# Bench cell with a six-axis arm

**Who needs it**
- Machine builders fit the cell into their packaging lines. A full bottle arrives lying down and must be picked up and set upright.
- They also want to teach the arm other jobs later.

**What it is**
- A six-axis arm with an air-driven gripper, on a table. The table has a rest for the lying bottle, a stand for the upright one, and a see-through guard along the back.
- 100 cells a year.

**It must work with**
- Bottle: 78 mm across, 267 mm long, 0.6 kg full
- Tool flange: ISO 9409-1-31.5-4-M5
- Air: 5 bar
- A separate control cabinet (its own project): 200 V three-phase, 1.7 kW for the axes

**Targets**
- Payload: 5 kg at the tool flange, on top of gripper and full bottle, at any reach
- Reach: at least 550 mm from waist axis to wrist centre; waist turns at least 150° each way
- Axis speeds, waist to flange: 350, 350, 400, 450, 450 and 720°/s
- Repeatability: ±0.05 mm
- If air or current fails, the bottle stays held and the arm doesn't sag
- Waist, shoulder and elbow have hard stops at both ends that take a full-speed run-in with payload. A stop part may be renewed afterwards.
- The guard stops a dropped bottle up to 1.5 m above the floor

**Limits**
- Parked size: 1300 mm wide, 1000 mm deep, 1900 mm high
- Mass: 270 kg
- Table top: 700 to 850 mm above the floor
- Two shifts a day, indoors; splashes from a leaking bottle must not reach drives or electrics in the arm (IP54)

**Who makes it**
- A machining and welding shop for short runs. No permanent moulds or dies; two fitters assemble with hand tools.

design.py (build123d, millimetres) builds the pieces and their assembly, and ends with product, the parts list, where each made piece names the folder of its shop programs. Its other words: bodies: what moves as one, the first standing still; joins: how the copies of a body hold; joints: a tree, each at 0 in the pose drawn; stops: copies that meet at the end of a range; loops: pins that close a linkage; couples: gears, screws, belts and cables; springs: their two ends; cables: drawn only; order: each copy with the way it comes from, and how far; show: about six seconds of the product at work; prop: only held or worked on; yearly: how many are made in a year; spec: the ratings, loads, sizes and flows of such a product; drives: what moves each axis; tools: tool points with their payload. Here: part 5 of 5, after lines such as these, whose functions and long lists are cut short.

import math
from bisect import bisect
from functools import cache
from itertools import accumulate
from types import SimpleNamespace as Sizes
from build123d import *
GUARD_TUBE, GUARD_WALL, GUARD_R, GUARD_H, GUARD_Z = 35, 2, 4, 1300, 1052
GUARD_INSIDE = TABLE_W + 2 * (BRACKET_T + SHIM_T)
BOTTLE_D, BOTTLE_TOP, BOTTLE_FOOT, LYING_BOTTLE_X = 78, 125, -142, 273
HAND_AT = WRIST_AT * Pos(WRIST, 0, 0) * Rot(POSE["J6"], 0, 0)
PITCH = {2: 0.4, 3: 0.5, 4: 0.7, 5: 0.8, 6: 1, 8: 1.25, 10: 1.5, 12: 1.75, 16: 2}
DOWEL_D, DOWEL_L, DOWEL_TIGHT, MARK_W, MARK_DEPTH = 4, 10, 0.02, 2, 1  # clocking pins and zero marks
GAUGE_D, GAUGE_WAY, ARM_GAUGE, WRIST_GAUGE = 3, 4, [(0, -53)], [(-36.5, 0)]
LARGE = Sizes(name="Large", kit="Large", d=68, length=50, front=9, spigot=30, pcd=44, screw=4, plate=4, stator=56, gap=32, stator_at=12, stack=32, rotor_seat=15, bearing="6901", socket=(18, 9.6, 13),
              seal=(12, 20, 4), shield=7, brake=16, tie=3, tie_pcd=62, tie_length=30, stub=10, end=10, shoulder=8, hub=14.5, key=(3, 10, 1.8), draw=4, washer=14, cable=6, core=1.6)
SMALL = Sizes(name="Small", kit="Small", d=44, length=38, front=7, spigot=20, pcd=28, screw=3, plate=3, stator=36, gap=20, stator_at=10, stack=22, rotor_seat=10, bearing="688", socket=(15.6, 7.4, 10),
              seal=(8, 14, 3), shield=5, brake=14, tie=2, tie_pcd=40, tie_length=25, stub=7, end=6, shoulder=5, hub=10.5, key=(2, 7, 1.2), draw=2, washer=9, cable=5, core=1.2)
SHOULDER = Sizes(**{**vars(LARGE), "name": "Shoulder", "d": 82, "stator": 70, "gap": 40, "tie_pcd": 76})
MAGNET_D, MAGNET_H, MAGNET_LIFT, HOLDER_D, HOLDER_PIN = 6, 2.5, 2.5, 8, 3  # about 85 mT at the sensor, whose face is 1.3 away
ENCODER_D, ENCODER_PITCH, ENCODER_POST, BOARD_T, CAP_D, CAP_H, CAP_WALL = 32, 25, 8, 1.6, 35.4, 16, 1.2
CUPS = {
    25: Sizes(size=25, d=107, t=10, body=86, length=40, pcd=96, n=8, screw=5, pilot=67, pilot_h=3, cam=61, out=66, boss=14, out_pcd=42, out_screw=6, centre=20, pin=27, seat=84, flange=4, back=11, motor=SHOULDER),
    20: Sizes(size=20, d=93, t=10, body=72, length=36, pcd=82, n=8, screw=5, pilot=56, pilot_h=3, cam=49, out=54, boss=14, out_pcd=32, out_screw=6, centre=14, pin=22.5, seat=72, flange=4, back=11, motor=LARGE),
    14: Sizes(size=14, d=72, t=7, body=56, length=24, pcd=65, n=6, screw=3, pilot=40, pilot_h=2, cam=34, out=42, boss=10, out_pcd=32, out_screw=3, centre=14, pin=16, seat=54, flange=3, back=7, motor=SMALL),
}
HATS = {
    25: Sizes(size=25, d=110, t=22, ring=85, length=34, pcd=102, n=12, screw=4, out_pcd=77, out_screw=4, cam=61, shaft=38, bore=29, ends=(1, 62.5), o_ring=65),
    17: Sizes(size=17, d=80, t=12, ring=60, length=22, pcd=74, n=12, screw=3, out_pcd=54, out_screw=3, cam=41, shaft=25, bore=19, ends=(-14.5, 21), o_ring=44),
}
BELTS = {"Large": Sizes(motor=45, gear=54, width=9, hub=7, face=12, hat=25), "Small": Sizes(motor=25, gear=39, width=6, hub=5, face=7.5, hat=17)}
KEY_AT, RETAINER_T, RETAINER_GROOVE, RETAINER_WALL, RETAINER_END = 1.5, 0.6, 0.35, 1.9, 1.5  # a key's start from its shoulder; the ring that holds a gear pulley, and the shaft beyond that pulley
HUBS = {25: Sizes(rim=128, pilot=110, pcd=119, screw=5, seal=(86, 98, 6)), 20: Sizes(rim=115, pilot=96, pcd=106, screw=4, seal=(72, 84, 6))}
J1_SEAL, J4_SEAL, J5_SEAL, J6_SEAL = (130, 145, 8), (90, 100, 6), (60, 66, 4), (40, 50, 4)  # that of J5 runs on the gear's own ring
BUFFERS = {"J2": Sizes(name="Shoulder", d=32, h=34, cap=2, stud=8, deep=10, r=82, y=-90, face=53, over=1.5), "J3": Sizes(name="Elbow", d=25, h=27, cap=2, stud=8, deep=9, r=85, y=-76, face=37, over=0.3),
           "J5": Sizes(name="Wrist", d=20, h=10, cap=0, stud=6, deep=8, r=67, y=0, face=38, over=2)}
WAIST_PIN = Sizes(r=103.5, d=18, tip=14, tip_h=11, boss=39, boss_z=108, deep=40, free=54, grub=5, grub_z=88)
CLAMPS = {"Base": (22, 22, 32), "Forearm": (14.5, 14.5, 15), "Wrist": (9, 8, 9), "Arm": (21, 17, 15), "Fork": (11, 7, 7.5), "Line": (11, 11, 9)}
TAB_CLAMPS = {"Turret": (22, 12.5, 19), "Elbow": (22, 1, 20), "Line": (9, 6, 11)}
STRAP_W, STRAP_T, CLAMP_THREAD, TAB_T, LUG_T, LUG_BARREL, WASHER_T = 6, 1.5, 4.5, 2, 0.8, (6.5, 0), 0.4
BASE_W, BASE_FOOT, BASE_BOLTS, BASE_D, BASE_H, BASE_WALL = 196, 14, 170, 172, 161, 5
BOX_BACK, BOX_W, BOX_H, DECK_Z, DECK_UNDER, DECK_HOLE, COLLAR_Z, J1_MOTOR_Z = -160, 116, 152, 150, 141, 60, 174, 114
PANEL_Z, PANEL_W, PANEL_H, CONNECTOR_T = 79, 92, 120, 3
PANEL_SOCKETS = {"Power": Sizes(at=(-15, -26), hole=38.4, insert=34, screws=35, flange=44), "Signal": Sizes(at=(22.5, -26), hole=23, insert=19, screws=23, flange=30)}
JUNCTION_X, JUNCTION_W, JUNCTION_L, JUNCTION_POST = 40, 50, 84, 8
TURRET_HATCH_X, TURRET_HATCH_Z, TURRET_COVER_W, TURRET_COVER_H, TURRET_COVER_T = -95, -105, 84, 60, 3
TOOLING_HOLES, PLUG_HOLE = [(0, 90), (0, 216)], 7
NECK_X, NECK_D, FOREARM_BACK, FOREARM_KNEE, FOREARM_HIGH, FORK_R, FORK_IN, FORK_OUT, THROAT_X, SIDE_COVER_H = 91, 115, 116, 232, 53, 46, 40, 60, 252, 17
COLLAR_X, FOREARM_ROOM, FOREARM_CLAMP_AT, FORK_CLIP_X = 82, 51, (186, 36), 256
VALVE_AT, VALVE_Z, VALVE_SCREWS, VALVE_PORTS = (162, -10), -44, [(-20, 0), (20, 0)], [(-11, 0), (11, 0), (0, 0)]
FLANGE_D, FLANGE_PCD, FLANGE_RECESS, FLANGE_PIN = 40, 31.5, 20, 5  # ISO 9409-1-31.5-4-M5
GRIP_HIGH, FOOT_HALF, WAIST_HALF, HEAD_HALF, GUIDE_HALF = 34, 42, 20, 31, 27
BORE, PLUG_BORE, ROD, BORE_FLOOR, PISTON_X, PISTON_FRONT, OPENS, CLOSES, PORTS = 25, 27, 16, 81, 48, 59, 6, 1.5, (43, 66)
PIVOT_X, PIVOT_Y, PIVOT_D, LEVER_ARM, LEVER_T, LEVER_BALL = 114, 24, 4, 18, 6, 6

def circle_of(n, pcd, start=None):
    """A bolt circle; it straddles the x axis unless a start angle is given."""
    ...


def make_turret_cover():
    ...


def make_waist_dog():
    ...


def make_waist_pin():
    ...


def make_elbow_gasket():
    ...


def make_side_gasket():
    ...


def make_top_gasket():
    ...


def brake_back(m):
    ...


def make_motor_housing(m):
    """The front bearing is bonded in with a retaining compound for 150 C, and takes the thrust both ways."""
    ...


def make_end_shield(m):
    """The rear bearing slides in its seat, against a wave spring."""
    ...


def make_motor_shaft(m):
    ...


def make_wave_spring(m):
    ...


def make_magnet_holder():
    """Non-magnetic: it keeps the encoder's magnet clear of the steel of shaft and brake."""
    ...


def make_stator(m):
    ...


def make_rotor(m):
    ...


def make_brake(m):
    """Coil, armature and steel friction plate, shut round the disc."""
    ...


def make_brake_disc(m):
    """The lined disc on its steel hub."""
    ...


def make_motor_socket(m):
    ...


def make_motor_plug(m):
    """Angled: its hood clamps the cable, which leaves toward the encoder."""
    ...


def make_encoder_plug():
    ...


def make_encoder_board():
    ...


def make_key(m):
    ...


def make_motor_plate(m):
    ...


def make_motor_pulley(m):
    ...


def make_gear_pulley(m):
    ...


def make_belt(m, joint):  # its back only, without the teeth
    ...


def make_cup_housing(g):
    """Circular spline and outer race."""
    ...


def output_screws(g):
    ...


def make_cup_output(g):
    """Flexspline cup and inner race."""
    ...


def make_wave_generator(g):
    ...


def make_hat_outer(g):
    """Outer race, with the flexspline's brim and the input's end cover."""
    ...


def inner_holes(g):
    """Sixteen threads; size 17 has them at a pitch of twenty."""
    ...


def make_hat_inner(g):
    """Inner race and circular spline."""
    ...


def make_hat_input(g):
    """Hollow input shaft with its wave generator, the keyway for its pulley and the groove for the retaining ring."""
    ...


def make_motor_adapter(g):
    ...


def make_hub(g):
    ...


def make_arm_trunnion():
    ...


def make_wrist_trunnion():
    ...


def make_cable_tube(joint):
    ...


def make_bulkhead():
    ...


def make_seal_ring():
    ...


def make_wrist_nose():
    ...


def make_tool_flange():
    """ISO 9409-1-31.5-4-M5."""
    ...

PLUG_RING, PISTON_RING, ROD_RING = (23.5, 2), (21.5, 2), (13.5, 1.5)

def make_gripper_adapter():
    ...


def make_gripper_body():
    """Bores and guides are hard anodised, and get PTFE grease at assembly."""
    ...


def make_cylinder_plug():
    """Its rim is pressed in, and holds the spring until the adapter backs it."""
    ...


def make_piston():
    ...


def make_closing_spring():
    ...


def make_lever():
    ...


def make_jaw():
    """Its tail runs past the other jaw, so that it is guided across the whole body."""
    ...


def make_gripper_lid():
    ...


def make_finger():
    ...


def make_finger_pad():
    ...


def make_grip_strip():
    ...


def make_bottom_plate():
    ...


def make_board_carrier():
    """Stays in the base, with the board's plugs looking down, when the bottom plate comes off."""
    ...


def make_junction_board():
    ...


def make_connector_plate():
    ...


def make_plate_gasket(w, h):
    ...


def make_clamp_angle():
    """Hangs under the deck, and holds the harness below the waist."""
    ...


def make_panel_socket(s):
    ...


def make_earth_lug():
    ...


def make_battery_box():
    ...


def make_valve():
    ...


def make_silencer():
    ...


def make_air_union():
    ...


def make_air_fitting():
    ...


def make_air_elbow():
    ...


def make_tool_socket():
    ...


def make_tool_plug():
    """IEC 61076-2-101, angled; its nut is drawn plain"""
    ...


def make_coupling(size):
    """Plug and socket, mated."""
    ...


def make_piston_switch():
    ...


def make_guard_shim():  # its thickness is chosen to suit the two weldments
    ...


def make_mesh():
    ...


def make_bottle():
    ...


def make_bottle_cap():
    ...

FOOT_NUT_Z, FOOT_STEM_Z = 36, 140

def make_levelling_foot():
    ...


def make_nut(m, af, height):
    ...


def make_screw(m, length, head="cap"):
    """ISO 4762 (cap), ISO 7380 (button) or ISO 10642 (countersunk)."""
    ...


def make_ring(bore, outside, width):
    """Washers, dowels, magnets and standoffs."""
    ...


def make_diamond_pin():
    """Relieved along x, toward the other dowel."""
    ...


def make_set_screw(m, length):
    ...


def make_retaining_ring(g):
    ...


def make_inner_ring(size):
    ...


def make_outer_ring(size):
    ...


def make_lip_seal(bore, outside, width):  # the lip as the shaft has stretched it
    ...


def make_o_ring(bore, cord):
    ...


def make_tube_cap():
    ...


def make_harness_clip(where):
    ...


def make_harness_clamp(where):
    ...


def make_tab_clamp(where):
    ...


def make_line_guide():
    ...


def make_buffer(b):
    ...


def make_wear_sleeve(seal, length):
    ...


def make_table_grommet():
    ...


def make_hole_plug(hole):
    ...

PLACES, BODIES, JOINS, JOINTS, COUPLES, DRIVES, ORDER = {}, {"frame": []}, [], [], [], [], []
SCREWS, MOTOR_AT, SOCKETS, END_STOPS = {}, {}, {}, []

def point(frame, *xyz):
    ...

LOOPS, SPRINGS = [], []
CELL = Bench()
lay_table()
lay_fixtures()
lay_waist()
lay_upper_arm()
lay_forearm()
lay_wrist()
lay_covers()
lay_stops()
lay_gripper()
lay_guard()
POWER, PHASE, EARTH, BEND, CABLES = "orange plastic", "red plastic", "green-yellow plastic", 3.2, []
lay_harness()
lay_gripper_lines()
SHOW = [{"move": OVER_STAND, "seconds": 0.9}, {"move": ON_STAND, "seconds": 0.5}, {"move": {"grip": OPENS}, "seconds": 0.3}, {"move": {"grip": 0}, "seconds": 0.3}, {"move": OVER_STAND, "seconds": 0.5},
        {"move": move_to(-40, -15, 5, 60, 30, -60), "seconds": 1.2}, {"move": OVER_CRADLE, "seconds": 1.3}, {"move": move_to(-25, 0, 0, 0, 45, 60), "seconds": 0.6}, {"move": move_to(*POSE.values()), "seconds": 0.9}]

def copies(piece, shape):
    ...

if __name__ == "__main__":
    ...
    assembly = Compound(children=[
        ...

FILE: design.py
        *copies("Elbow gasket", make_elbow_gasket()),  # Elbow gasket
        *copies("Side gasket", make_side_gasket()),  # Side gasket
        *copies("Top gasket", make_top_gasket()),  # Top gasket
        *copies("Connector gasket", make_plate_gasket(PANEL_W, PANEL_H)),  # Connector gasket
        *copies("Turret gasket", make_plate_gasket(TURRET_COVER_W, TURRET_COVER_H)),  # Turret gasket
        *copies("Turret cover", make_turret_cover()),  # Turret cover
        *copies("Clamp angle", make_clamp_angle()),  # Clamp angle
        *copies("Board carrier", make_board_carrier()),  # Board carrier
        *copies("Waist dog", make_waist_dog()),  # Waist dog
        *copies("Waist stop pin", make_waist_pin()),  # Waist stop pin
        *copies("Guard shim", make_guard_shim()),  # Guard shim
        *copies("Bottom plate", make_bottom_plate()),  # Bottom plate
        *copies("Connector plate", make_connector_plate()),  # Connector plate
        *copies("Encoder board", make_encoder_board()),  # Encoder board
        *copies("Junction board", make_junction_board()),  # Junction board
        *copies("Shoulder motor housing", make_motor_housing(SHOULDER)),  # Shoulder motor housing
        *copies("Shoulder end shield", make_end_shield(SHOULDER)),  # Shoulder end shield
        *copies("Magnet holder", make_magnet_holder()),  # Magnet holder
        *copies("Large motor housing", make_motor_housing(LARGE)),  # Large motor housing
        *copies("Large end shield", make_end_shield(LARGE)),  # Large end shield
        *copies("Large motor shaft", make_motor_shaft(LARGE)),  # Large motor shaft
        *copies("Large motor plate", make_motor_plate(LARGE)),  # Large motor plate
        *copies("Large motor pulley", make_motor_pulley(LARGE)),  # Large motor pulley
        *copies("Large gear pulley", make_gear_pulley(LARGE)),  # Large gear pulley
        *copies("Small motor housing", make_motor_housing(SMALL)),  # Small motor housing
        *copies("Small end shield", make_end_shield(SMALL)),  # Small end shield
        *copies("Small motor shaft", make_motor_shaft(SMALL)),  # Small motor shaft
        *copies("Small motor plate", make_motor_plate(SMALL)),  # Small motor plate
        *copies("Small motor pulley", make_motor_pulley(SMALL)),  # Small motor pulley
        *copies("Small gear pulley", make_gear_pulley(SMALL)),  # Small gear pulley
        *copies("J2 motor adapter", make_motor_adapter(CUPS[25])),  # J2 motor adapter
        *copies("J3 motor adapter", make_motor_adapter(CUPS[20])),  # J3 motor adapter
        *copies("J6 motor adapter", make_motor_adapter(CUPS[14])),  # J6 motor adapter
        *copies("J2 hub", make_hub(CUPS[25])),  # J2 hub
        *copies("J3 hub", make_hub(CUPS[20])),  # J3 hub
        *copies("Arm trunnion", make_arm_trunnion()),  # Arm trunnion
        *copies("Wrist trunnion", make_wrist_trunnion()),  # Wrist trunnion
        *copies("J1 cable tube", make_cable_tube("J1")),  # J1 cable tube
        *copies("J4 cable tube", make_cable_tube("J4")),  # J4 cable tube
        *copies("Bulkhead", make_bulkhead()),  # Bulkhead
        *copies("Seal ring", make_seal_ring()),  # Seal ring
        *copies("Wrist nose", make_wrist_nose()),  # Wrist nose
        *copies("Tool flange", make_tool_flange()),  # Tool flange
        *copies("Gripper adapter", make_gripper_adapter()),  # Gripper adapter
        *copies("Gripper body", make_gripper_body()),  # Gripper body
        *copies("Cylinder plug", make_cylinder_plug()),  # Cylinder plug
        *copies("Piston", make_piston()),  # Piston
        *copies("Closing spring", make_closing_spring()),  # Closing spring
        *copies("Lever", make_lever()),  # Lever
        *copies("Jaw", make_jaw()),  # Jaw
        *copies("Gripper lid", make_gripper_lid()),  # Gripper lid
        *copies("Finger", make_finger()),  # Finger
        *copies("Finger pad", make_finger_pad()),  # Finger pad
        *copies("Grip strip", make_grip_strip()),  # Grip strip
        *copies("Mesh", make_mesh()),  # Mesh
        *copies("Levelling foot", make_levelling_foot()),  # Levelling foot
        *copies("Lock nut", make_nut(16, 24, 14.8)),  # Lock nut
        *copies("Bottle", make_bottle()),  # Bottle
        *copies("Bottle cap", make_bottle_cap()),  # Bottle cap
        *copies("Shoulder stator", make_stator(SHOULDER)),  # Shoulder stator
        *copies("Shoulder rotor", make_rotor(SHOULDER)),  # Shoulder rotor
        *copies("Shoulder brake", make_brake(SHOULDER)),  # Shoulder brake
        *copies("Shoulder brake disc", make_brake_disc(SHOULDER)),  # Shoulder brake disc
        *copies("Large stator", make_stator(LARGE)),  # Large stator
        *copies("Large rotor", make_rotor(LARGE)),  # Large rotor
        *copies("Large brake", make_brake(LARGE)),  # Large brake
        *copies("Large brake disc", make_brake_disc(LARGE)),  # Large brake disc
        *copies("Large motor socket", make_motor_socket(LARGE)),  # Large motor socket
        *copies("Large motor plug", make_motor_plug(LARGE)),  # Large motor plug
        *copies("Large wave washer", make_wave_spring(LARGE)),  # Large wave washer
        *copies("Large shaft seal", make_lip_seal(*LARGE.seal)),  # Large shaft seal
        *copies("Large key", make_key(LARGE)),  # Large key
        *copies("Large end washer", make_ring(LARGE.draw + 0.2, LARGE.washer, 1)),  # Large end washer
        *copies("Large retaining ring", make_retaining_ring(HATS[25])),  # Large retaining ring
        *copies("Small stator", make_stator(SMALL)),  # Small stator
        *copies("Small rotor", make_rotor(SMALL)),  # Small rotor
        *copies("Small brake", make_brake(SMALL)),  # Small brake
        *copies("Small brake disc", make_brake_disc(SMALL)),  # Small brake disc
        *copies("Small motor socket", make_motor_socket(SMALL)),  # Small motor socket
        *copies("Small motor plug", make_motor_plug(SMALL)),  # Small motor plug
        *copies("Small wave washer", make_wave_spring(SMALL)),  # Small wave washer
        *copies("Small shaft seal", make_lip_seal(*SMALL.seal)),  # Small shaft seal
        *copies("Small key", make_key(SMALL)),  # Small key
        *copies("Small end washer", make_ring(SMALL.draw + 0.2, SMALL.washer, 1)),  # Small end washer
        *copies("Small retaining ring", make_retaining_ring(HATS[17])),  # Small retaining ring
        *copies("Bearing 6901 inner", make_inner_ring("6901")),  # Bearing 6901 inner
        *copies("Bearing 6901 outer", make_outer_ring("6901")),  # Bearing 6901 outer
        *copies("Bearing 688 inner", make_inner_ring("688")),  # Bearing 688 inner
        *copies("Bearing 688 outer", make_outer_ring("688")),  # Bearing 688 outer
        *copies("Bearing 6812 inner", make_inner_ring("6812")),  # Bearing 6812 inner
        *copies("Bearing 6812 outer", make_outer_ring("6812")),  # Bearing 6812 outer
        *copies("Bearing 6810 inner", make_inner_ring("6810")),  # Bearing 6810 inner
        *copies("Bearing 6810 outer", make_outer_ring("6810")),  # Bearing 6810 outer
        *copies("J2 circular spline", make_cup_housing(CUPS[25])),  # J2 circular spline
        *copies("J2 flexspline", make_cup_output(CUPS[25])),  # J2 flexspline
        *copies("J2 wave generator", make_wave_generator(CUPS[25])),  # J2 wave generator
        *copies("J3 circular spline", make_cup_housing(CUPS[20])),  # J3 circular spline
        *copies("J3 flexspline", make_cup_output(CUPS[20])),  # J3 flexspline
        *copies("J3 wave generator", make_wave_generator(CUPS[20])),  # J3 wave generator
        *copies("J6 circular spline", make_cup_housing(CUPS[14])),  # J6 circular spline
        *copies("J6 flexspline", make_cup_output(CUPS[14])),  # J6 flexspline
        *copies("J6 wave generator", make_wave_generator(CUPS[14])),  # J6 wave generator
        *copies("Hollow 25 flexspline", make_hat_outer(HATS[25])),  # Hollow 25 flexspline
        *copies("Hollow 25 circular spline", make_hat_inner(HATS[25])),  # Hollow 25 circular spline
        *copies("Hollow 25 wave generator", make_hat_input(HATS[25])),  # Hollow 25 wave generator
        *copies("Hollow 17 flexspline", make_hat_outer(HATS[17])),  # Hollow 17 flexspline
        *copies("Hollow 17 circular spline", make_hat_inner(HATS[17])),  # Hollow 17 circular spline
        *copies("Hollow 17 wave generator", make_hat_input(HATS[17])),  # Hollow 17 wave generator
        *copies("J1 belt", make_belt(LARGE, "J1")),  # J1 belt
        *copies("J4 belt", make_belt(SMALL, "J4")),  # J4 belt
        *copies("J5 belt", make_belt(SMALL, "J5")),  # J5 belt
        *copies("J1 lip seal", make_lip_seal(*J1_SEAL)),  # J1 lip seal
        *copies("J2 lip seal", make_lip_seal(*HUBS[25].seal)),  # J2 lip seal
        *copies("J3 lip seal", make_lip_seal(*HUBS[20].seal)),  # J3 lip seal
        *copies("J4 lip seal", make_lip_seal(*J4_SEAL)),  # J4 lip seal
        *copies("J5 lip seal", make_lip_seal(*J5_SEAL)),  # J5 lip seal
        *copies("J6 lip seal", make_lip_seal(*J6_SEAL)),  # J6 lip seal
        *copies("J1 wear sleeve", make_wear_sleeve(J1_SEAL, COLLAR_Z - BASE_H)),  # J1 wear sleeve
        *copies("J4 wear sleeve", make_wear_sleeve(J4_SEAL, NECK_X - COLLAR_X)),  # J4 wear sleeve
        *copies("O ring 44", make_o_ring(44, 1)),  # O ring 44
        *copies("O ring 46", make_o_ring(46, 1)),  # O ring 46
        *copies("O ring 62", make_o_ring(62, 1)),  # O ring 62
        *copies("O ring 65", make_o_ring(65, 1)),  # O ring 65
        *copies("O ring 73", make_o_ring(73, 1)),  # O ring 73
        *copies("Plug O ring", make_o_ring(*PLUG_RING)),  # Plug O ring
        *copies("Piston O ring", make_o_ring(*PISTON_RING)),  # Piston O ring
        *copies("Rod O ring", make_o_ring(*ROD_RING)),  # Rod O ring
        *copies("Encoder magnet", make_ring(0, MAGNET_D, MAGNET_H)),  # Encoder magnet
        *copies("Piston magnet", make_ring(0, 10, 3)),  # Piston magnet
        *copies("Base dowel", make_ring(0, 8, 20)),  # Base dowel

        *copies("Clocking pin", make_ring(0, DOWEL_D, DOWEL_L)),  # Clocking pin
        *copies("Waist set screw", make_set_screw(WAIST_PIN.grub, 8)),  # Waist set screw
        *copies("Shoulder buffer", make_buffer(BUFFERS["J2"])),  # Shoulder buffer
        *copies("Elbow buffer", make_buffer(BUFFERS["J3"])),  # Elbow buffer
        *copies("Wrist buffer", make_buffer(BUFFERS["J5"])),  # Wrist buffer
        *copies("Flange dowel", make_ring(0, FLANGE_PIN, 10)),  # Flange dowel
        *copies("Pivot pin", make_ring(0, PIVOT_D, 40)),  # Pivot pin
        *copies("Standoff", make_ring(3, 4.2, JUNCTION_POST)),  # Standoff
        *copies("Earth screw", make_screw(4, 10)),  # Earth screw
        *copies("Earth lug", make_earth_lug()),  # Earth lug
        *copies("Earth nut", make_nut(4, 7, 3.2)),  # Earth nut
        *copies("Toothed washer", make_ring(3.2, 6, WASHER_T)),  # Toothed washer
        *copies("Power socket", make_panel_socket(PANEL_SOCKETS["Power"])),  # Power socket
        *copies("Signal socket", make_panel_socket(PANEL_SOCKETS["Signal"])),  # Signal socket
        *copies("Battery box", make_battery_box()),  # Battery box
        *copies("Valve", make_valve()),  # Valve
        *copies("Silencer", make_silencer()),  # Silencer
        *copies("Air union", make_air_union()),  # Air union
        *copies("Air union nut", make_nut(10, 14, 4)),  # Air union nut
        *copies("Diamond pin", make_diamond_pin()),  # Diamond pin
        *copies("Motor earth lug", make_ring(3.2, 6, 0.5)),  # Motor earth lug
        *copies("Motor earth screw", make_screw(3, 6, "button")),  # Motor earth screw
        *copies("Air fitting", make_air_fitting()),  # Air fitting
        *copies("Air elbow", make_air_elbow()),  # Air elbow
        *copies("Tool socket", make_tool_socket()),  # Tool socket
        *copies("Tool plug", make_tool_plug()),  # Tool plug
        *copies("Large coupling", make_coupling("Large")),  # Large coupling
        *copies("Small coupling", make_coupling("Small")),  # Small coupling
        *copies("Socket nut", make_nut(12, 18, 6)),  # Socket nut
        *copies("Hole plug", make_hole_plug(PLUG_HOLE)),  # Hole plug
        *copies("Gauge plug", make_hole_plug(GAUGE_WAY)),  # Gauge plug
        *copies("Harness clip", make_harness_clip("Arm")),  # Harness clip
        *copies("Fork clip", make_harness_clip("Fork")),  # Fork clip
        *copies("Base clamp", make_harness_clamp("Base")),  # Base clamp
        *copies("Turret clamp", make_tab_clamp("Turret")),  # Turret clamp
        *copies("Elbow clamp", make_tab_clamp("Elbow")),  # Elbow clamp
        *copies("Forearm clamp", make_harness_clamp("Forearm")),  # Forearm clamp
        *copies("Wrist clamp", make_harness_clamp("Wrist")),  # Wrist clamp
        *copies("Line clamp", make_tab_clamp("Line")),  # Line clamp
        *copies("Line guide", make_line_guide()),  # Line guide
        *copies("Encoder plug", make_encoder_plug()),  # Encoder plug
        *copies("Table grommet", make_table_grommet()),  # Table grommet
        *copies("Tube cap", make_tube_cap()),  # Tube cap
        *copies("Piston switch", make_piston_switch()),  # Piston switch
        *copies("Button screw M3x8", make_screw(3, 8, "button")),  # Button screw M3x8
        *copies("Button screw M4x8", make_screw(4, 8, "button")),  # Button screw M4x8
        *copies("Button screw M4x12", make_screw(4, 12, "button")),  # Button screw M4x12
        *copies("Button screw M6x6", make_screw(6, 6, "button")),  # Button screw M6x6
        *copies("Button screw M8x20", make_screw(8, 20, "button")),  # Button screw M8x20
        *copies("Countersunk screw M8x30", make_screw(8, 30, "countersunk")),  # Countersunk screw M8x30
        *copies("Countersunk screw M8x40", make_screw(8, 40, "countersunk")),  # Countersunk screw M8x40
        *copies("Screw M2x6", make_screw(2, 6)),  # Screw M2x6
        *copies("Screw M2x10", make_screw(2, 10)),  # Screw M2x10
        *copies("Screw M2x25", make_screw(2, 25)),  # Screw M2x25
        *copies("Screw M3x6", make_screw(3, 6)),  # Screw M3x6
        *copies("Screw M3x10", make_screw(3, 10)),  # Screw M3x10
        *copies("Screw M3x12", make_screw(3, 12)),  # Screw M3x12
        *copies("Screw M3x16", make_screw(3, 16)),  # Screw M3x16
        *copies("Screw M3x18", make_screw(3, 18)),  # Screw M3x18
        *copies("Screw M3x20", make_screw(3, 20)),  # Screw M3x20
        *copies("Screw M3x25", make_screw(3, 25)),  # Screw M3x25
        *copies("Screw M3x30", make_screw(3, 30)),  # Screw M3x30
        *copies("Screw M4x8", make_screw(4, 8)),  # Screw M4x8
        *copies("Screw M4x10", make_screw(4, 10)),  # Screw M4x10
        *copies("Screw M4x12", make_screw(4, 12)),  # Screw M4x12
        *copies("Screw M4x16", make_screw(4, 16)),  # Screw M4x16
        *copies("Screw M4x20", make_screw(4, 20)),  # Screw M4x20
        *copies("Screw M4x30", make_screw(4, 30)),  # Screw M4x30
        *copies("Screw M4x35", make_screw(4, 35)),  # Screw M4x35
        *copies("Screw M5x14", make_screw(5, 14)),  # Screw M5x14
        *copies("Screw M5x16", make_screw(5, 16)),  # Screw M5x16
        *copies("Screw M5x20", make_screw(5, 20)),  # Screw M5x20
        *copies("Screw M5x25", make_screw(5, 25)),  # Screw M5x25
        *copies("Screw M6x14", make_screw(6, 14)),  # Screw M6x14
        *copies("Screw M8x16", make_screw(8, 16)),  # Screw M8x16
        *copies("Screw M8x60", make_screw(8, 60)),  # Screw M8x60
        *copies("Screw M10x30", make_screw(10, 30)),  # Screw M10x30
    ])


# ---------------------------------------------------------------- the product
YELLOW, WHITE, ORANGE = "#f8ec00 paint", "white paint", "#ffa81e paint"


def made(folder, material, finish):
    return {"folder": folder, "material": material, "finish": finish}


def bought(name, grams, finish="steel", material="steel", threads=()):
    return {"bought": name, "grams": grams, "finish": finish, "material": material, **({"threads": threads} if threads else {})}


def thread(spot, z0, z1, m, male=False, pitch=None):
    return {"male": male, "d": m, "pitch": pitch or PITCH[m], "from": [*spot, z0], "to": [*spot, z1]}


def post_threads(m):
    return [thread(p, brake_back(m) - ENCODER_POST, brake_back(m) - ENCODER_POST + 6, 2) for p in circle_of(2, ENCODER_PITCH)]


def cup_threads(g):
    return [thread(p, g.length, g.length - g.boss + 3, g.out_screw) for p in output_screws(g)]


def hat_threads(g):
    return [thread(p, g.length, g.length - 2.6 * g.out_screw - 1, g.out_screw) for p in inner_holes(g)]


def pulley(m, end, grams):
    belt = BELTS[m.name]
    if end == "motor":
        return bought(f"timing pulley HTD 3M, {belt.motor} teeth, for a {belt.width} belt, flanged, bore {m.end} with keyway", grams, "aluminium", "aluminium")
    return bought(f"timing pulley HTD 3M, {belt.gear} teeth, for a {belt.width} belt, bore {HATS[belt.hat].shaft} with keyway", grams, "aluminium", "aluminium")


def harness_clamp(where, grams):
    w, h, high = CLAMPS[where]
    return bought(f"cushioned cable clamp {w} x {h} on an M4 pillar, {high} high", grams, "black plastic", "steel", [thread((0, 0), 0, CLAMP_THREAD, 4)])


def band_clamp(where, grams):
    return bought(f"cushioned cable clamp {TAB_CLAMPS[where][0]} with a tab for M4", grams, "black plastic", "steel")


def stop_buffer(joint, grams):
    b = BUFFERS[joint]
    return bought(f"polyurethane stop buffer {b.d} x {b.h - b.cap}, 95 Shore A, stud M{b.stud}" + ", steel striking plate" * bool(b.cap), grams, "black rubber", "TPU", [thread((0, 0), 0, -b.deep, b.stud, True)])


def retaining_ring(g, grams):
    return {**bought(f"single-turn spiral retaining ring for a {g.shaft} shaft, {RETAINER_T} thick", grams, material="spring steel"), "flexible": True}


def lip_seal(sizes):
    """Slim sections, which the seal maker turns to size."""
    bore, outside, width = sizes
    return bought(f"rotary lip seal {bore} x {outside} x {width}", round((outside ** 2 - bore ** 2) * width / 1000, 1), "black rubber", "rubber NBR")


MOTORS = {size: f"frameless servo motor 200 V {watts} W, {torque} N m, 6000 rpm, potted, with thermal protector" for size, watts, torque in (("Shoulder", 600, 1.91), ("Large", 400, 1.27), ("Small", 100, 0.32))}
# At the joints the brakes hold 115 (J1), 200 (J2), 96 (J3), 28 (J4, J5) and 17 N m (J6): none is above its gear's peak.
BRAKES = {size: f"spring-applied brake 24 V {watts} W, {torque} N m, with steel friction plate and hub" for size, watts, torque in (("Shoulder", 9, 2), ("Large", 7, 1.2), ("Small", 5, 0.35))}

product = {
    "name": "Six-axis robot bench cell",
    "yearly": 100,
    "pieces": {
        "Leg": made("leg", "mild steel S235", WHITE),
        "Long rail": made("long_rail", "mild steel S235", WHITE),
        "Cross rail": made("cross_rail", "mild steel S235", WHITE),
        "Foot plate": made("foot_plate", "mild steel S235", WHITE),
        "Top pad": made("top_pad", "mild steel S235", WHITE),
        "Guard bracket": made("guard_bracket", "mild steel S235", WHITE),
        "Table top": made("table_top", "mild steel S235", WHITE),
        "Guard post": made("guard_post", "mild steel S235", ORANGE),
        "Guard rail": made("guard_rail", "mild steel S235", ORANGE),
        "Guard panel": made("guard_panel", "mild steel S235", ORANGE),
        "Cradle": made("cradle", "acetal (POM)", "white plastic"),
        "Stand post": made("stand_post", "aluminium 6061-T6", WHITE),
        "Stand block": made("stand_block", "aluminium 6061-T6", WHITE),
        "Stand head": made("stand_head", "aluminium 6061-T6", "#ff14f0 paint"),
        "Base": made("base", "aluminium A356", WHITE),
        "Turret": made("turret", "aluminium A356", YELLOW),
        "Upper arm": made("upper_arm", "aluminium A356", YELLOW),
        "Arm cover": made("arm_cover", "aluminium A356", YELLOW),
        "Elbow housing": made("elbow_housing", "aluminium A356", YELLOW),
        "Forearm": made("forearm", "aluminium A356", YELLOW),
        "Wrist housing": made("wrist_housing", "aluminium A356", YELLOW),
        "Elbow cover": made("elbow_cover", "PA12", YELLOW),
        "Side cover": made("side_cover", "PA12", YELLOW),
        "Top cover": made("top_cover", "PA12", YELLOW),
        "Encoder cap": made("encoder_cap", "PA12", "#c0281e plastic"),
        "Arm gasket": made("arm_gasket", "rubber NBR", "black rubber"),
        "Valve gasket": made("valve_gasket", "rubber NBR", "black rubber"),
        "Elbow gasket": made("elbow_gasket", "foam", "black rubber"),
        "Side gasket": made("side_gasket", "foam", "black rubber"),
        "Top gasket": made("top_gasket", "foam", "black rubber"),
        "Connector gasket": made("connector_gasket", "foam", "black rubber"),
        "Turret gasket": made("turret_gasket", "foam", "black rubber"),
        "Turret cover": made("turret_cover", "aluminium 6061-T6", YELLOW),
        "Clamp angle": made("clamp_angle", "aluminium 6061-T6", "aluminium"),
        "Board carrier": made("board_carrier", "steel DC01", "zinc steel"),
        "Waist dog": made("waist_dog", "steel C45", "blackened steel"),
        "Waist stop pin": made("waist_stop_pin", "structural steel S355", "zinc steel"),
        "Guard shim": made("guard_shim", "stainless steel 304", "stainless steel"),
        "Bottom plate": made("bottom_plate", "steel DC01", "zinc steel"),
        "Connector plate": made("connector_plate", "mild steel S235", "zinc steel"),
        "Encoder board": made("encoder_board", "FR4", "green plastic"),
        "Junction board": made("junction_board", "FR4", "green plastic"),
        "Shoulder motor housing": made("shoulder_motor_housing", "aluminium 6061-T6", "aluminium"),
        "Shoulder end shield": made("shoulder_end_shield", "aluminium 6061-T6", "aluminium"),
        "Magnet holder": made("magnet_holder", "aluminium 6061-T6", "aluminium"),
        "Large motor housing": made("large_motor_housing", "aluminium 6061-T6", "aluminium"),
        "Large end shield": made("large_end_shield", "aluminium 6061-T6", "aluminium"),
        "Large motor shaft": made("large_motor_shaft", "steel C45", "steel"),
        "Large motor plate": made("large_motor_plate", "mild steel S235", "zinc steel"),
        "Small motor housing": made("small_motor_housing", "aluminium 6061-T6", "aluminium"),
        "Small end shield": made("small_end_shield", "aluminium 6061-T6", "aluminium"),
        "Small motor shaft": made("small_motor_shaft", "steel C45", "steel"),
        "Small motor plate": made("small_motor_plate", "mild steel S235", "zinc steel"),
        "J2 motor adapter": made("j2_motor_adapter", "aluminium 6061-T6", "aluminium"),
        "J3 motor adapter": made("j3_motor_adapter", "aluminium 6061-T6", "aluminium"),
        "J6 motor adapter": made("j6_motor_adapter", "aluminium 6061-T6", "aluminium"),
        "J2 hub": made("j2_hub", "aluminium 7075-T6", "aluminium"),
        "J3 hub": made("j3_hub", "aluminium 7075-T6", "aluminium"),
        "Arm trunnion": made("arm_trunnion", "aluminium 7075-T6", "aluminium"),
        "Wrist trunnion": made("wrist_trunnion", "aluminium 7075-T6", "aluminium"),
        "J1 cable tube": made("j1_cable_tube", "acetal (POM)", "white plastic"),
        "J4 cable tube": made("j4_cable_tube", "acetal (POM)", "white plastic"),
        "Bulkhead": made("bulkhead", "aluminium 6061-T6", YELLOW),
        "Seal ring": made("seal_ring", "aluminium 6061-T6", YELLOW),
        "Wrist nose": made("wrist_nose", "aluminium 6061-T6", YELLOW),
        "Tool flange": made("tool_flange", "steel C45", "blackened steel"),
        "Gripper adapter": made("gripper_adapter", "aluminium 6061-T6", YELLOW),
        "Gripper body": made("gripper_body", "aluminium 6061-T6", "#b4f5fa paint"),
        "Cylinder plug": made("cylinder_plug", "aluminium 6061-T6", "aluminium"),
        "Piston": made("piston", "stainless steel 303", "stainless steel"),
        "Closing spring": made("closing_spring", "stainless steel 304", "stainless steel"),
        "Lever": made("lever", "alloy steel 42CrMo4", "blackened steel"),
        "Jaw": made("jaw", "alloy steel 42CrMo4", "blackened steel"),
        "Gripper lid": made("gripper_lid", "aluminium 6061-T6", "aluminium"),
        "Finger": made("finger", "aluminium 6061-T6", "#a5f5a0 paint"),
        "Finger pad": made("finger_pad", "aluminium 6061-T6", WHITE),
        "Grip strip": made("grip_strip", "rubber NBR", "white rubber"),
        "Mesh": bought("welded wire mesh, 4 wire at 34.5 pitch, cut to 972 x 1130", 6400, "black paint", "mild steel S235"),
        "Levelling foot": bought("levelling foot M16, 104 pad with rubber sole", 620, "zinc steel", threads=[thread((0, 0), FOOT_NUT_Z + 14, FOOT_STEM_Z, 16, True)]),
        "Lock nut": {"bought": "ISO4032 M16"},
        "Bottle": {**bought("filled PET drink bottle", 600, "white plastic", "PET", [thread((0, 0), 104, BOTTLE_TOP - 2, 34, True, 3)]), "prop": True},
        "Bottle cap": {**bought("screw cap of the bottle", 4, "#f5e400 plastic", "PP", [thread((0, 0), 104, BOTTLE_TOP - 2, 34, False, 3)]), "prop": True},
        "Shoulder stator": bought(MOTORS["Shoulder"], 640, "copper"),
        "Shoulder rotor": bought(MOTORS["Shoulder"], 220),
        "Shoulder brake": bought(BRAKES["Shoulder"], 420, "blackened steel", threads=post_threads(SHOULDER)),
        "Shoulder brake disc": bought(BRAKES["Shoulder"], 40),
        "Large stator": bought(MOTORS["Large"], 400, "copper"),
        "Large rotor": bought(MOTORS["Large"], 130),
        "Large brake": bought(BRAKES["Large"], 270, "blackened steel", threads=post_threads(LARGE)),
        "Large brake disc": bought(BRAKES["Large"], 30),
        "Large motor socket": bought("keyed 8-pole socket, 4.2 pitch, shrouded contacts, 600 V 13 A", 4, "black plastic", "PBT-GF30"),
        "Large motor plug": bought("latched 8-pole angled plug, 4.2 pitch, with cable clamp, 600 V 13 A", 5, "black plastic", "PBT-GF30"),
        "Large wave washer": bought("wave spring washer for a 24 bearing, 2 free, 50 N at 0.8", 0.4),
        "Large motor pulley": pulley(LARGE, "motor", 50),
        "Large gear pulley": pulley(LARGE, "gear", 36),
        "Large shaft seal": lip_seal(LARGE.seal),
        "Large key": bought("parallel key DIN 6885 A 3x3x10", 0.7),
        "Large end washer": bought("captive shaft end washer 4.2 x 14 x 1", 1),
        "Large retaining ring": retaining_ring(HATS[25], 1.1),
        "Small stator": bought(MOTORS["Small"], 115, "copper"),
        "Small rotor": bought(MOTORS["Small"], 36),
        "Small brake": bought(BRAKES["Small"], 95, "blackened steel", threads=post_threads(SMALL)),
        "Small brake disc": bought(BRAKES["Small"], 12),
        "Small motor socket": bought("keyed 8-pole socket, 3 pitch, shrouded contacts, 250 V 5 A", 2, "black plastic", "PBT-GF30"),
        "Small motor plug": bought("latched 8-pole angled plug, 3 pitch, with cable clamp, 250 V 5 A", 3, "black plastic", "PBT-GF30"),
        "Small wave washer": bought("wave spring washer for a 16 bearing, 2 free, 20 N at 0.8", 0.2),
        "Small motor pulley": pulley(SMALL, "motor", 11),
        "Small gear pulley": pulley(SMALL, "gear", 14),
        "Small shaft seal": lip_seal(SMALL.seal),
        "Small key": bought("parallel key DIN 6885 A 2x2x7", 0.2),
        "Small end washer": bought("captive shaft end washer 2.2 x 9 x 1", 0.5),
        "Small retaining ring": retaining_ring(HATS[17], 0.7),
        "Bearing 6901 inner": {"bought": "BEARING 6901"},
        "Bearing 6901 outer": {"bought": "BEARING 6901"},
        "Bearing 688 inner": {"bought": "BEARING 688"},
        "Bearing 688 outer": {"bought": "BEARING 688"},
        "Bearing 6812 inner": bought("sealed ball bearing 6812 2RS", 40),
        "Bearing 6812 outer": bought("sealed ball bearing 6812 2RS", 65),
        "Bearing 6810 inner": bought("sealed ball bearing 6810 2RS", 20),
        "Bearing 6810 outer": bought("sealed ball bearing 6810 2RS", 32),
        "J2 circular spline": bought("strain wave reducer, cup type with crossed roller bearing, size 25, 100:1", 900),
        "J2 flexspline": bought("strain wave reducer, cup type with crossed roller bearing, size 25, 100:1", 420, threads=cup_threads(CUPS[25])),
        "J2 wave generator": bought("strain wave reducer, cup type with crossed roller bearing, size 25, 100:1", 180),
        "J3 circular spline": bought("strain wave reducer, cup type with crossed roller bearing, size 20, 80:1", 600),
        "J3 flexspline": bought("strain wave reducer, cup type with crossed roller bearing, size 20, 80:1", 270, threads=cup_threads(CUPS[20])),
        "J3 wave generator": bought("strain wave reducer, cup type with crossed roller bearing, size 20, 80:1", 110),
        "J6 circular spline": bought("strain wave reducer, cup type with crossed roller bearing, size 14, 50:1, output drilled to order", 290),
        "J6 flexspline": bought("strain wave reducer, cup type with crossed roller bearing, size 14, 50:1, output drilled to order", 115, threads=cup_threads(CUPS[14])),
        "J6 wave generator": bought("strain wave reducer, cup type with crossed roller bearing, size 14, 50:1, output drilled to order", 45),
        "Hollow 25 flexspline": bought("strain wave reducer, hollow hat type with crossed roller bearing, size 25, 80:1, input keyed to order", 700),
        "Hollow 25 circular spline": bought("strain wave reducer, hollow hat type with crossed roller bearing, size 25, 80:1, input keyed to order", 600, threads=hat_threads(HATS[25])),
        "Hollow 25 wave generator": bought("strain wave reducer, hollow hat type with crossed roller bearing, size 25, 80:1, input keyed to order", 340),
        "Hollow 17 flexspline": bought("strain wave reducer, hollow hat type with crossed roller bearing, size 17, 50:1, input keyed to order", 240),
        "Hollow 17 circular spline": bought("strain wave reducer, hollow hat type with crossed roller bearing, size 17, 50:1, input keyed to order", 220, threads=hat_threads(HATS[17])),
        "Hollow 17 wave generator": bought("strain wave reducer, hollow hat type with crossed roller bearing, size 17, 50:1, input keyed to order", 110),
        "J1 belt": bought("timing belt HTD 318-3M-9", 8, "black rubber", "rubber CR"),
        "J4 belt": bought("timing belt HTD 165-3M-6", 3, "black rubber", "rubber CR"),
        "J5 belt": bought("timing belt HTD 324-3M-6", 5, "black rubber", "rubber CR"),
        "J1 lip seal": lip_seal(J1_SEAL),
        "J2 lip seal": lip_seal(HUBS[25].seal),
        "J3 lip seal": lip_seal(HUBS[20].seal),
        "J4 lip seal": lip_seal(J4_SEAL),
        "J5 lip seal": lip_seal(J5_SEAL),
        "J6 lip seal": lip_seal(J6_SEAL),
        "J1 wear sleeve": bought("hard, plunge-ground shaft wear sleeve 129 x 130 x 13", 21, "stainless steel", "stainless steel"),
        "J4 wear sleeve": bought("hard, plunge-ground shaft wear sleeve 89 x 90 x 9", 10, "stainless steel", "stainless steel"),
        "O ring 44": {"bought": "ORING 44x1"},
        "O ring 46": {"bought": "ORING 46x1"},
        "O ring 62": {"bought": "ORING 62x1"},
        "O ring 65": {"bought": "ORING 65x1"},
        "O ring 73": {"bought": "ORING 73x1"},
        "Plug O ring": {"bought": "ORING 23.5x2"},
        "Piston O ring": {"bought": "ORING 21.5x2"},
        "Rod O ring": {"bought": "ORING 13.5x1.5"},
        "Encoder magnet": bought("diametric encoder magnet 6 x 2.5, N35SH", 0.5),
        "Piston magnet": {"bought": "MAGNET 10x3"},
        "Base dowel": {"bought": "ISO2338 8x20"},
        "Clocking pin": {"bought": "ISO2338 4x10"},
        "Waist set screw": {"bought": "ISO4026 M5x8"},
        "Shoulder buffer": stop_buffer("J2", 58),
        "Elbow buffer": stop_buffer("J3", 32),
        "Wrist buffer": stop_buffer("J5", 9),
        "Flange dowel": {"bought": "ISO2338 5x10"},
        "Pivot pin": {"bought": "ISO2338 4x40"},
        "Standoff": {"bought": "STANDOFF M3x8"},
        "Earth screw": {"bought": "ISO4762 M4x10"},
        "Earth lug": bought("earth ring lug M4 with toothed lock washer", 1, "brass", "brass"),
        "Earth nut": {"bought": "ISO4032 M4"},
        "Toothed washer": bought("captive toothed lock washer DIN 6798 A 3.2", 0.05),
        "Power socket": bought("keyed flange socket, shell 24, 48 poles, 250 V 13 A", 90, "zinc steel"),
        "Signal socket": bought("keyed flange socket, 26 poles, 60 V 3 A", 40, "zinc steel"),
        "Battery box": bought("panel battery box with lid and two 1.5 V AA primary cells FR6", 45, "black plastic", "ABS"),
        "Valve": bought("5/2 solenoid valve 24 V 1 W, push-in inlet, outlets and exhaust through its base", 45, "grey plastic", "aluminium", [thread(p, 0, 8, 3) for p in VALVE_SCREWS]),
        "Silencer": bought("sintered exhaust silencer M5", 2, "brass", "brass", [thread((0, 0), 0, -3.5, 5, True)]),
        "Air union": bought("bulkhead push-in union M10 x 1 for 4 mm hose, with sealing ring", 12, "chrome", "brass", [thread((0, 0), 0, -16, 10, True, 1)]),
        "Air union nut": bought("bulkhead nut M10 x 1", 3, "chrome", "brass", [thread((0, 0), 0, 4, 10, False, 1)]),
        "Diamond pin": bought("diamond locating pin 8 m6 x 20", 7),
        "Motor earth lug": bought("toothed earth solder lug M3", 0.1, "brass", "brass"),
        "Motor earth screw": {"bought": "ISO7380 M3x6"},
        "Air fitting": bought("push-in fitting M5 for 4 mm hose", 4, "chrome", "brass", [thread((0, 0), 0, -3.5, 5, True)]),
        "Air elbow": bought("swivel elbow push-in fitting M5 for 4 mm hose", 6, "chrome", "brass", [thread((0, 0), 0, -3.5, 5, True)]),
        "Tool socket": bought("keyed M12 panel socket, 8 poles, 30 V 2 A", 18, "chrome", "brass", [thread((0, 0), 0, -12, 12, True, 1), thread((0, 0), 4, 10, 12, False, 1)]),
        "Tool plug": bought("keyed M12 angled plug, 8 poles, 30 V 2 A, with a gland for two cables", 16, "black plastic", "PA6", [thread((0, 0), 4.5, 10, 12, True, 1)]),
        "Large coupling": bought("keyed in-line plug and socket, latching, 12 across, 8 poles, 250 V 5 A (15 A for a second), with cable clamps", 14, "black plastic", "PBT-GF30"),
        "Small coupling": bought("keyed in-line plug and socket, latching, 9.5 across, 8 poles, 250 V 2 A (6 A for a second), with cable clamps", 8, "black plastic", "PBT-GF30"),
        "Socket nut": {"bought": "ISO4035 M12x1"},
        "Hole plug": bought("sealing plug for a 7 mm hole", 0.3, "black rubber", "rubber NBR"),
        "Gauge plug": bought("sealing plug for a 4 mm hole", 0.1, "black rubber", "rubber NBR"),
        "Harness clip": bought("sealing push-mount cable strap for a 7 mm hole", 2, "black rubber", "rubber EPDM"),
        "Fork clip": bought("push-mount cable guide for a 7 mm hole", 1, "black rubber", "rubber EPDM"),
        "Base clamp": harness_clamp("Base", 12),
        "Turret clamp": band_clamp("Turret", 8),
        "Elbow clamp": band_clamp("Elbow", 8),
        "Forearm clamp": harness_clamp("Forearm", 7),
        "Wrist clamp": harness_clamp("Wrist", 4),
        "Line clamp": band_clamp("Line", 4),
        "Line guide": bought("cable guide eye 11 on a 28 x 28 bonding base", 2, "black plastic", "PA6"),
        "Encoder plug": bought("strain relief boot of a latched 5-pole plug, 1.25 pitch", 0.3, "black rubber", "TPE"),
        "Table grommet": bought("oval cable grommet for a 54 x 120 slot", 18, "black rubber", "TPE"),
        "Tube cap": bought("ribbed insert for 35 x 2 square tube", 4, "black rubber", "TPE"),
        "Piston switch": bought("magnetic cylinder switch 24 V with its slot clamp", 2, "black plastic", "PBT-GF30"),
        **{name: {"bought": standard} for name, standard in SCREWS.items()},
    },
    "bodies": BODIES,
    "joins": JOINS,
    "joints": JOINTS,
    # Empty, the piston goes CLOSES further, onto the cylinder plug, so the air keeps squeezing a bottle; range and stop are listed with the bottle in place
    "stops": [{"joint": "grip", "at": OPENS, "between": ["Piston-1", "Gripper body-1"]}, {"joint": "grip", "at": 0, "between": ["Grip strip-1", "Bottle-2"]}, *END_STOPS],
    "springs": SPRINGS,
    "loops": LOOPS,
    "couples": COUPLES,
    "drives": DRIVES,
    "tools": [{"on": "Tool flange-1", "at": point(HAND_AT), "payload_kg": 5}],
    # Rails, all from the controller's cabinet, which guards each motor against overload, and whose two-channel stop circuit cuts the servo stages and the brake outputs:
    #   200 V three-phase, one servo stage an axis: J2 4.2 A (12.6 A peak), J1 and J3 2.8 A (8.4 A), J4 to J6 1.1 A (3.3 A); power socket, one power cable to each motor's plug (J2 to J6 through an in-line connector), three leads on to its stator and two to its thermal protector.
    #     Phases and earth are ETFE cores for 600 V: 0.75 mm2 (1.6 across) to J1 to J3, 0.34 mm2 (1.2 across) to J4 to J6; brake and protector have 0.2 mm2 (0.9 across).
    #   24 V brakes, one output an axis: 0.4 A (J1 to J3) or 0.2 A; two more cores of the same cable, and two leads from each motor socket to its brake.
    #   5 V encoders, 0.4 A, and six RS-485 pairs: signal socket, junction board, one cable to each encoder board.
    #     A 3 V battery (3.6 V fresh) backs it up through a fuse and a diode; each board senses the 5 V, and without it switches its sensor off and sleeps on about 5 uA.
    #   24 V tool, 0.5 A: signal socket, two leads to the valve's coil, one cable to the tool sockets, and from the tool plug a two-core cable to each piston switch.
    #   Earth: power socket to the earth screw of the base, a core of each power cable to the earth screw of its motor, and a 1.5 mm2 core from the base's screw to the upper arm's; toothed washers bond the arm covers.
    #   Air, 5 bar: union, valve, two hoses to the gripper, and out through the silencer; without current the valve keeps the jaws shut, and without air the spring does.
    "cables": CABLES,
    "order": ORDER,
    "show": SHOW,
    # Mass, as modelled: arm 32 kg, gripper 2.4, bottles 1.2, fixtures 8, table 181, guard 22.
    "spec": {"size": [GUARD_INSIDE + 2 * GUARD_TUBE, None, GUARD_Z + GUARD_H / 2], "grams": 247000, "volts": 200, "watts": 1700, "mates": [["Tool flange-1", "PCD 31.5"]],
             "loads": [{"in": "Gripper body-1", "bar": 5}],
             "flows": [{"of": "air", "bar": 5, "in": point(HAND_AT, x, -WAIST_HALF - 12, 0), "out": point(HAND_AT, x, -(BORE + ROD) / 4, 0), "bore": 2} for x in PORTS]},
}
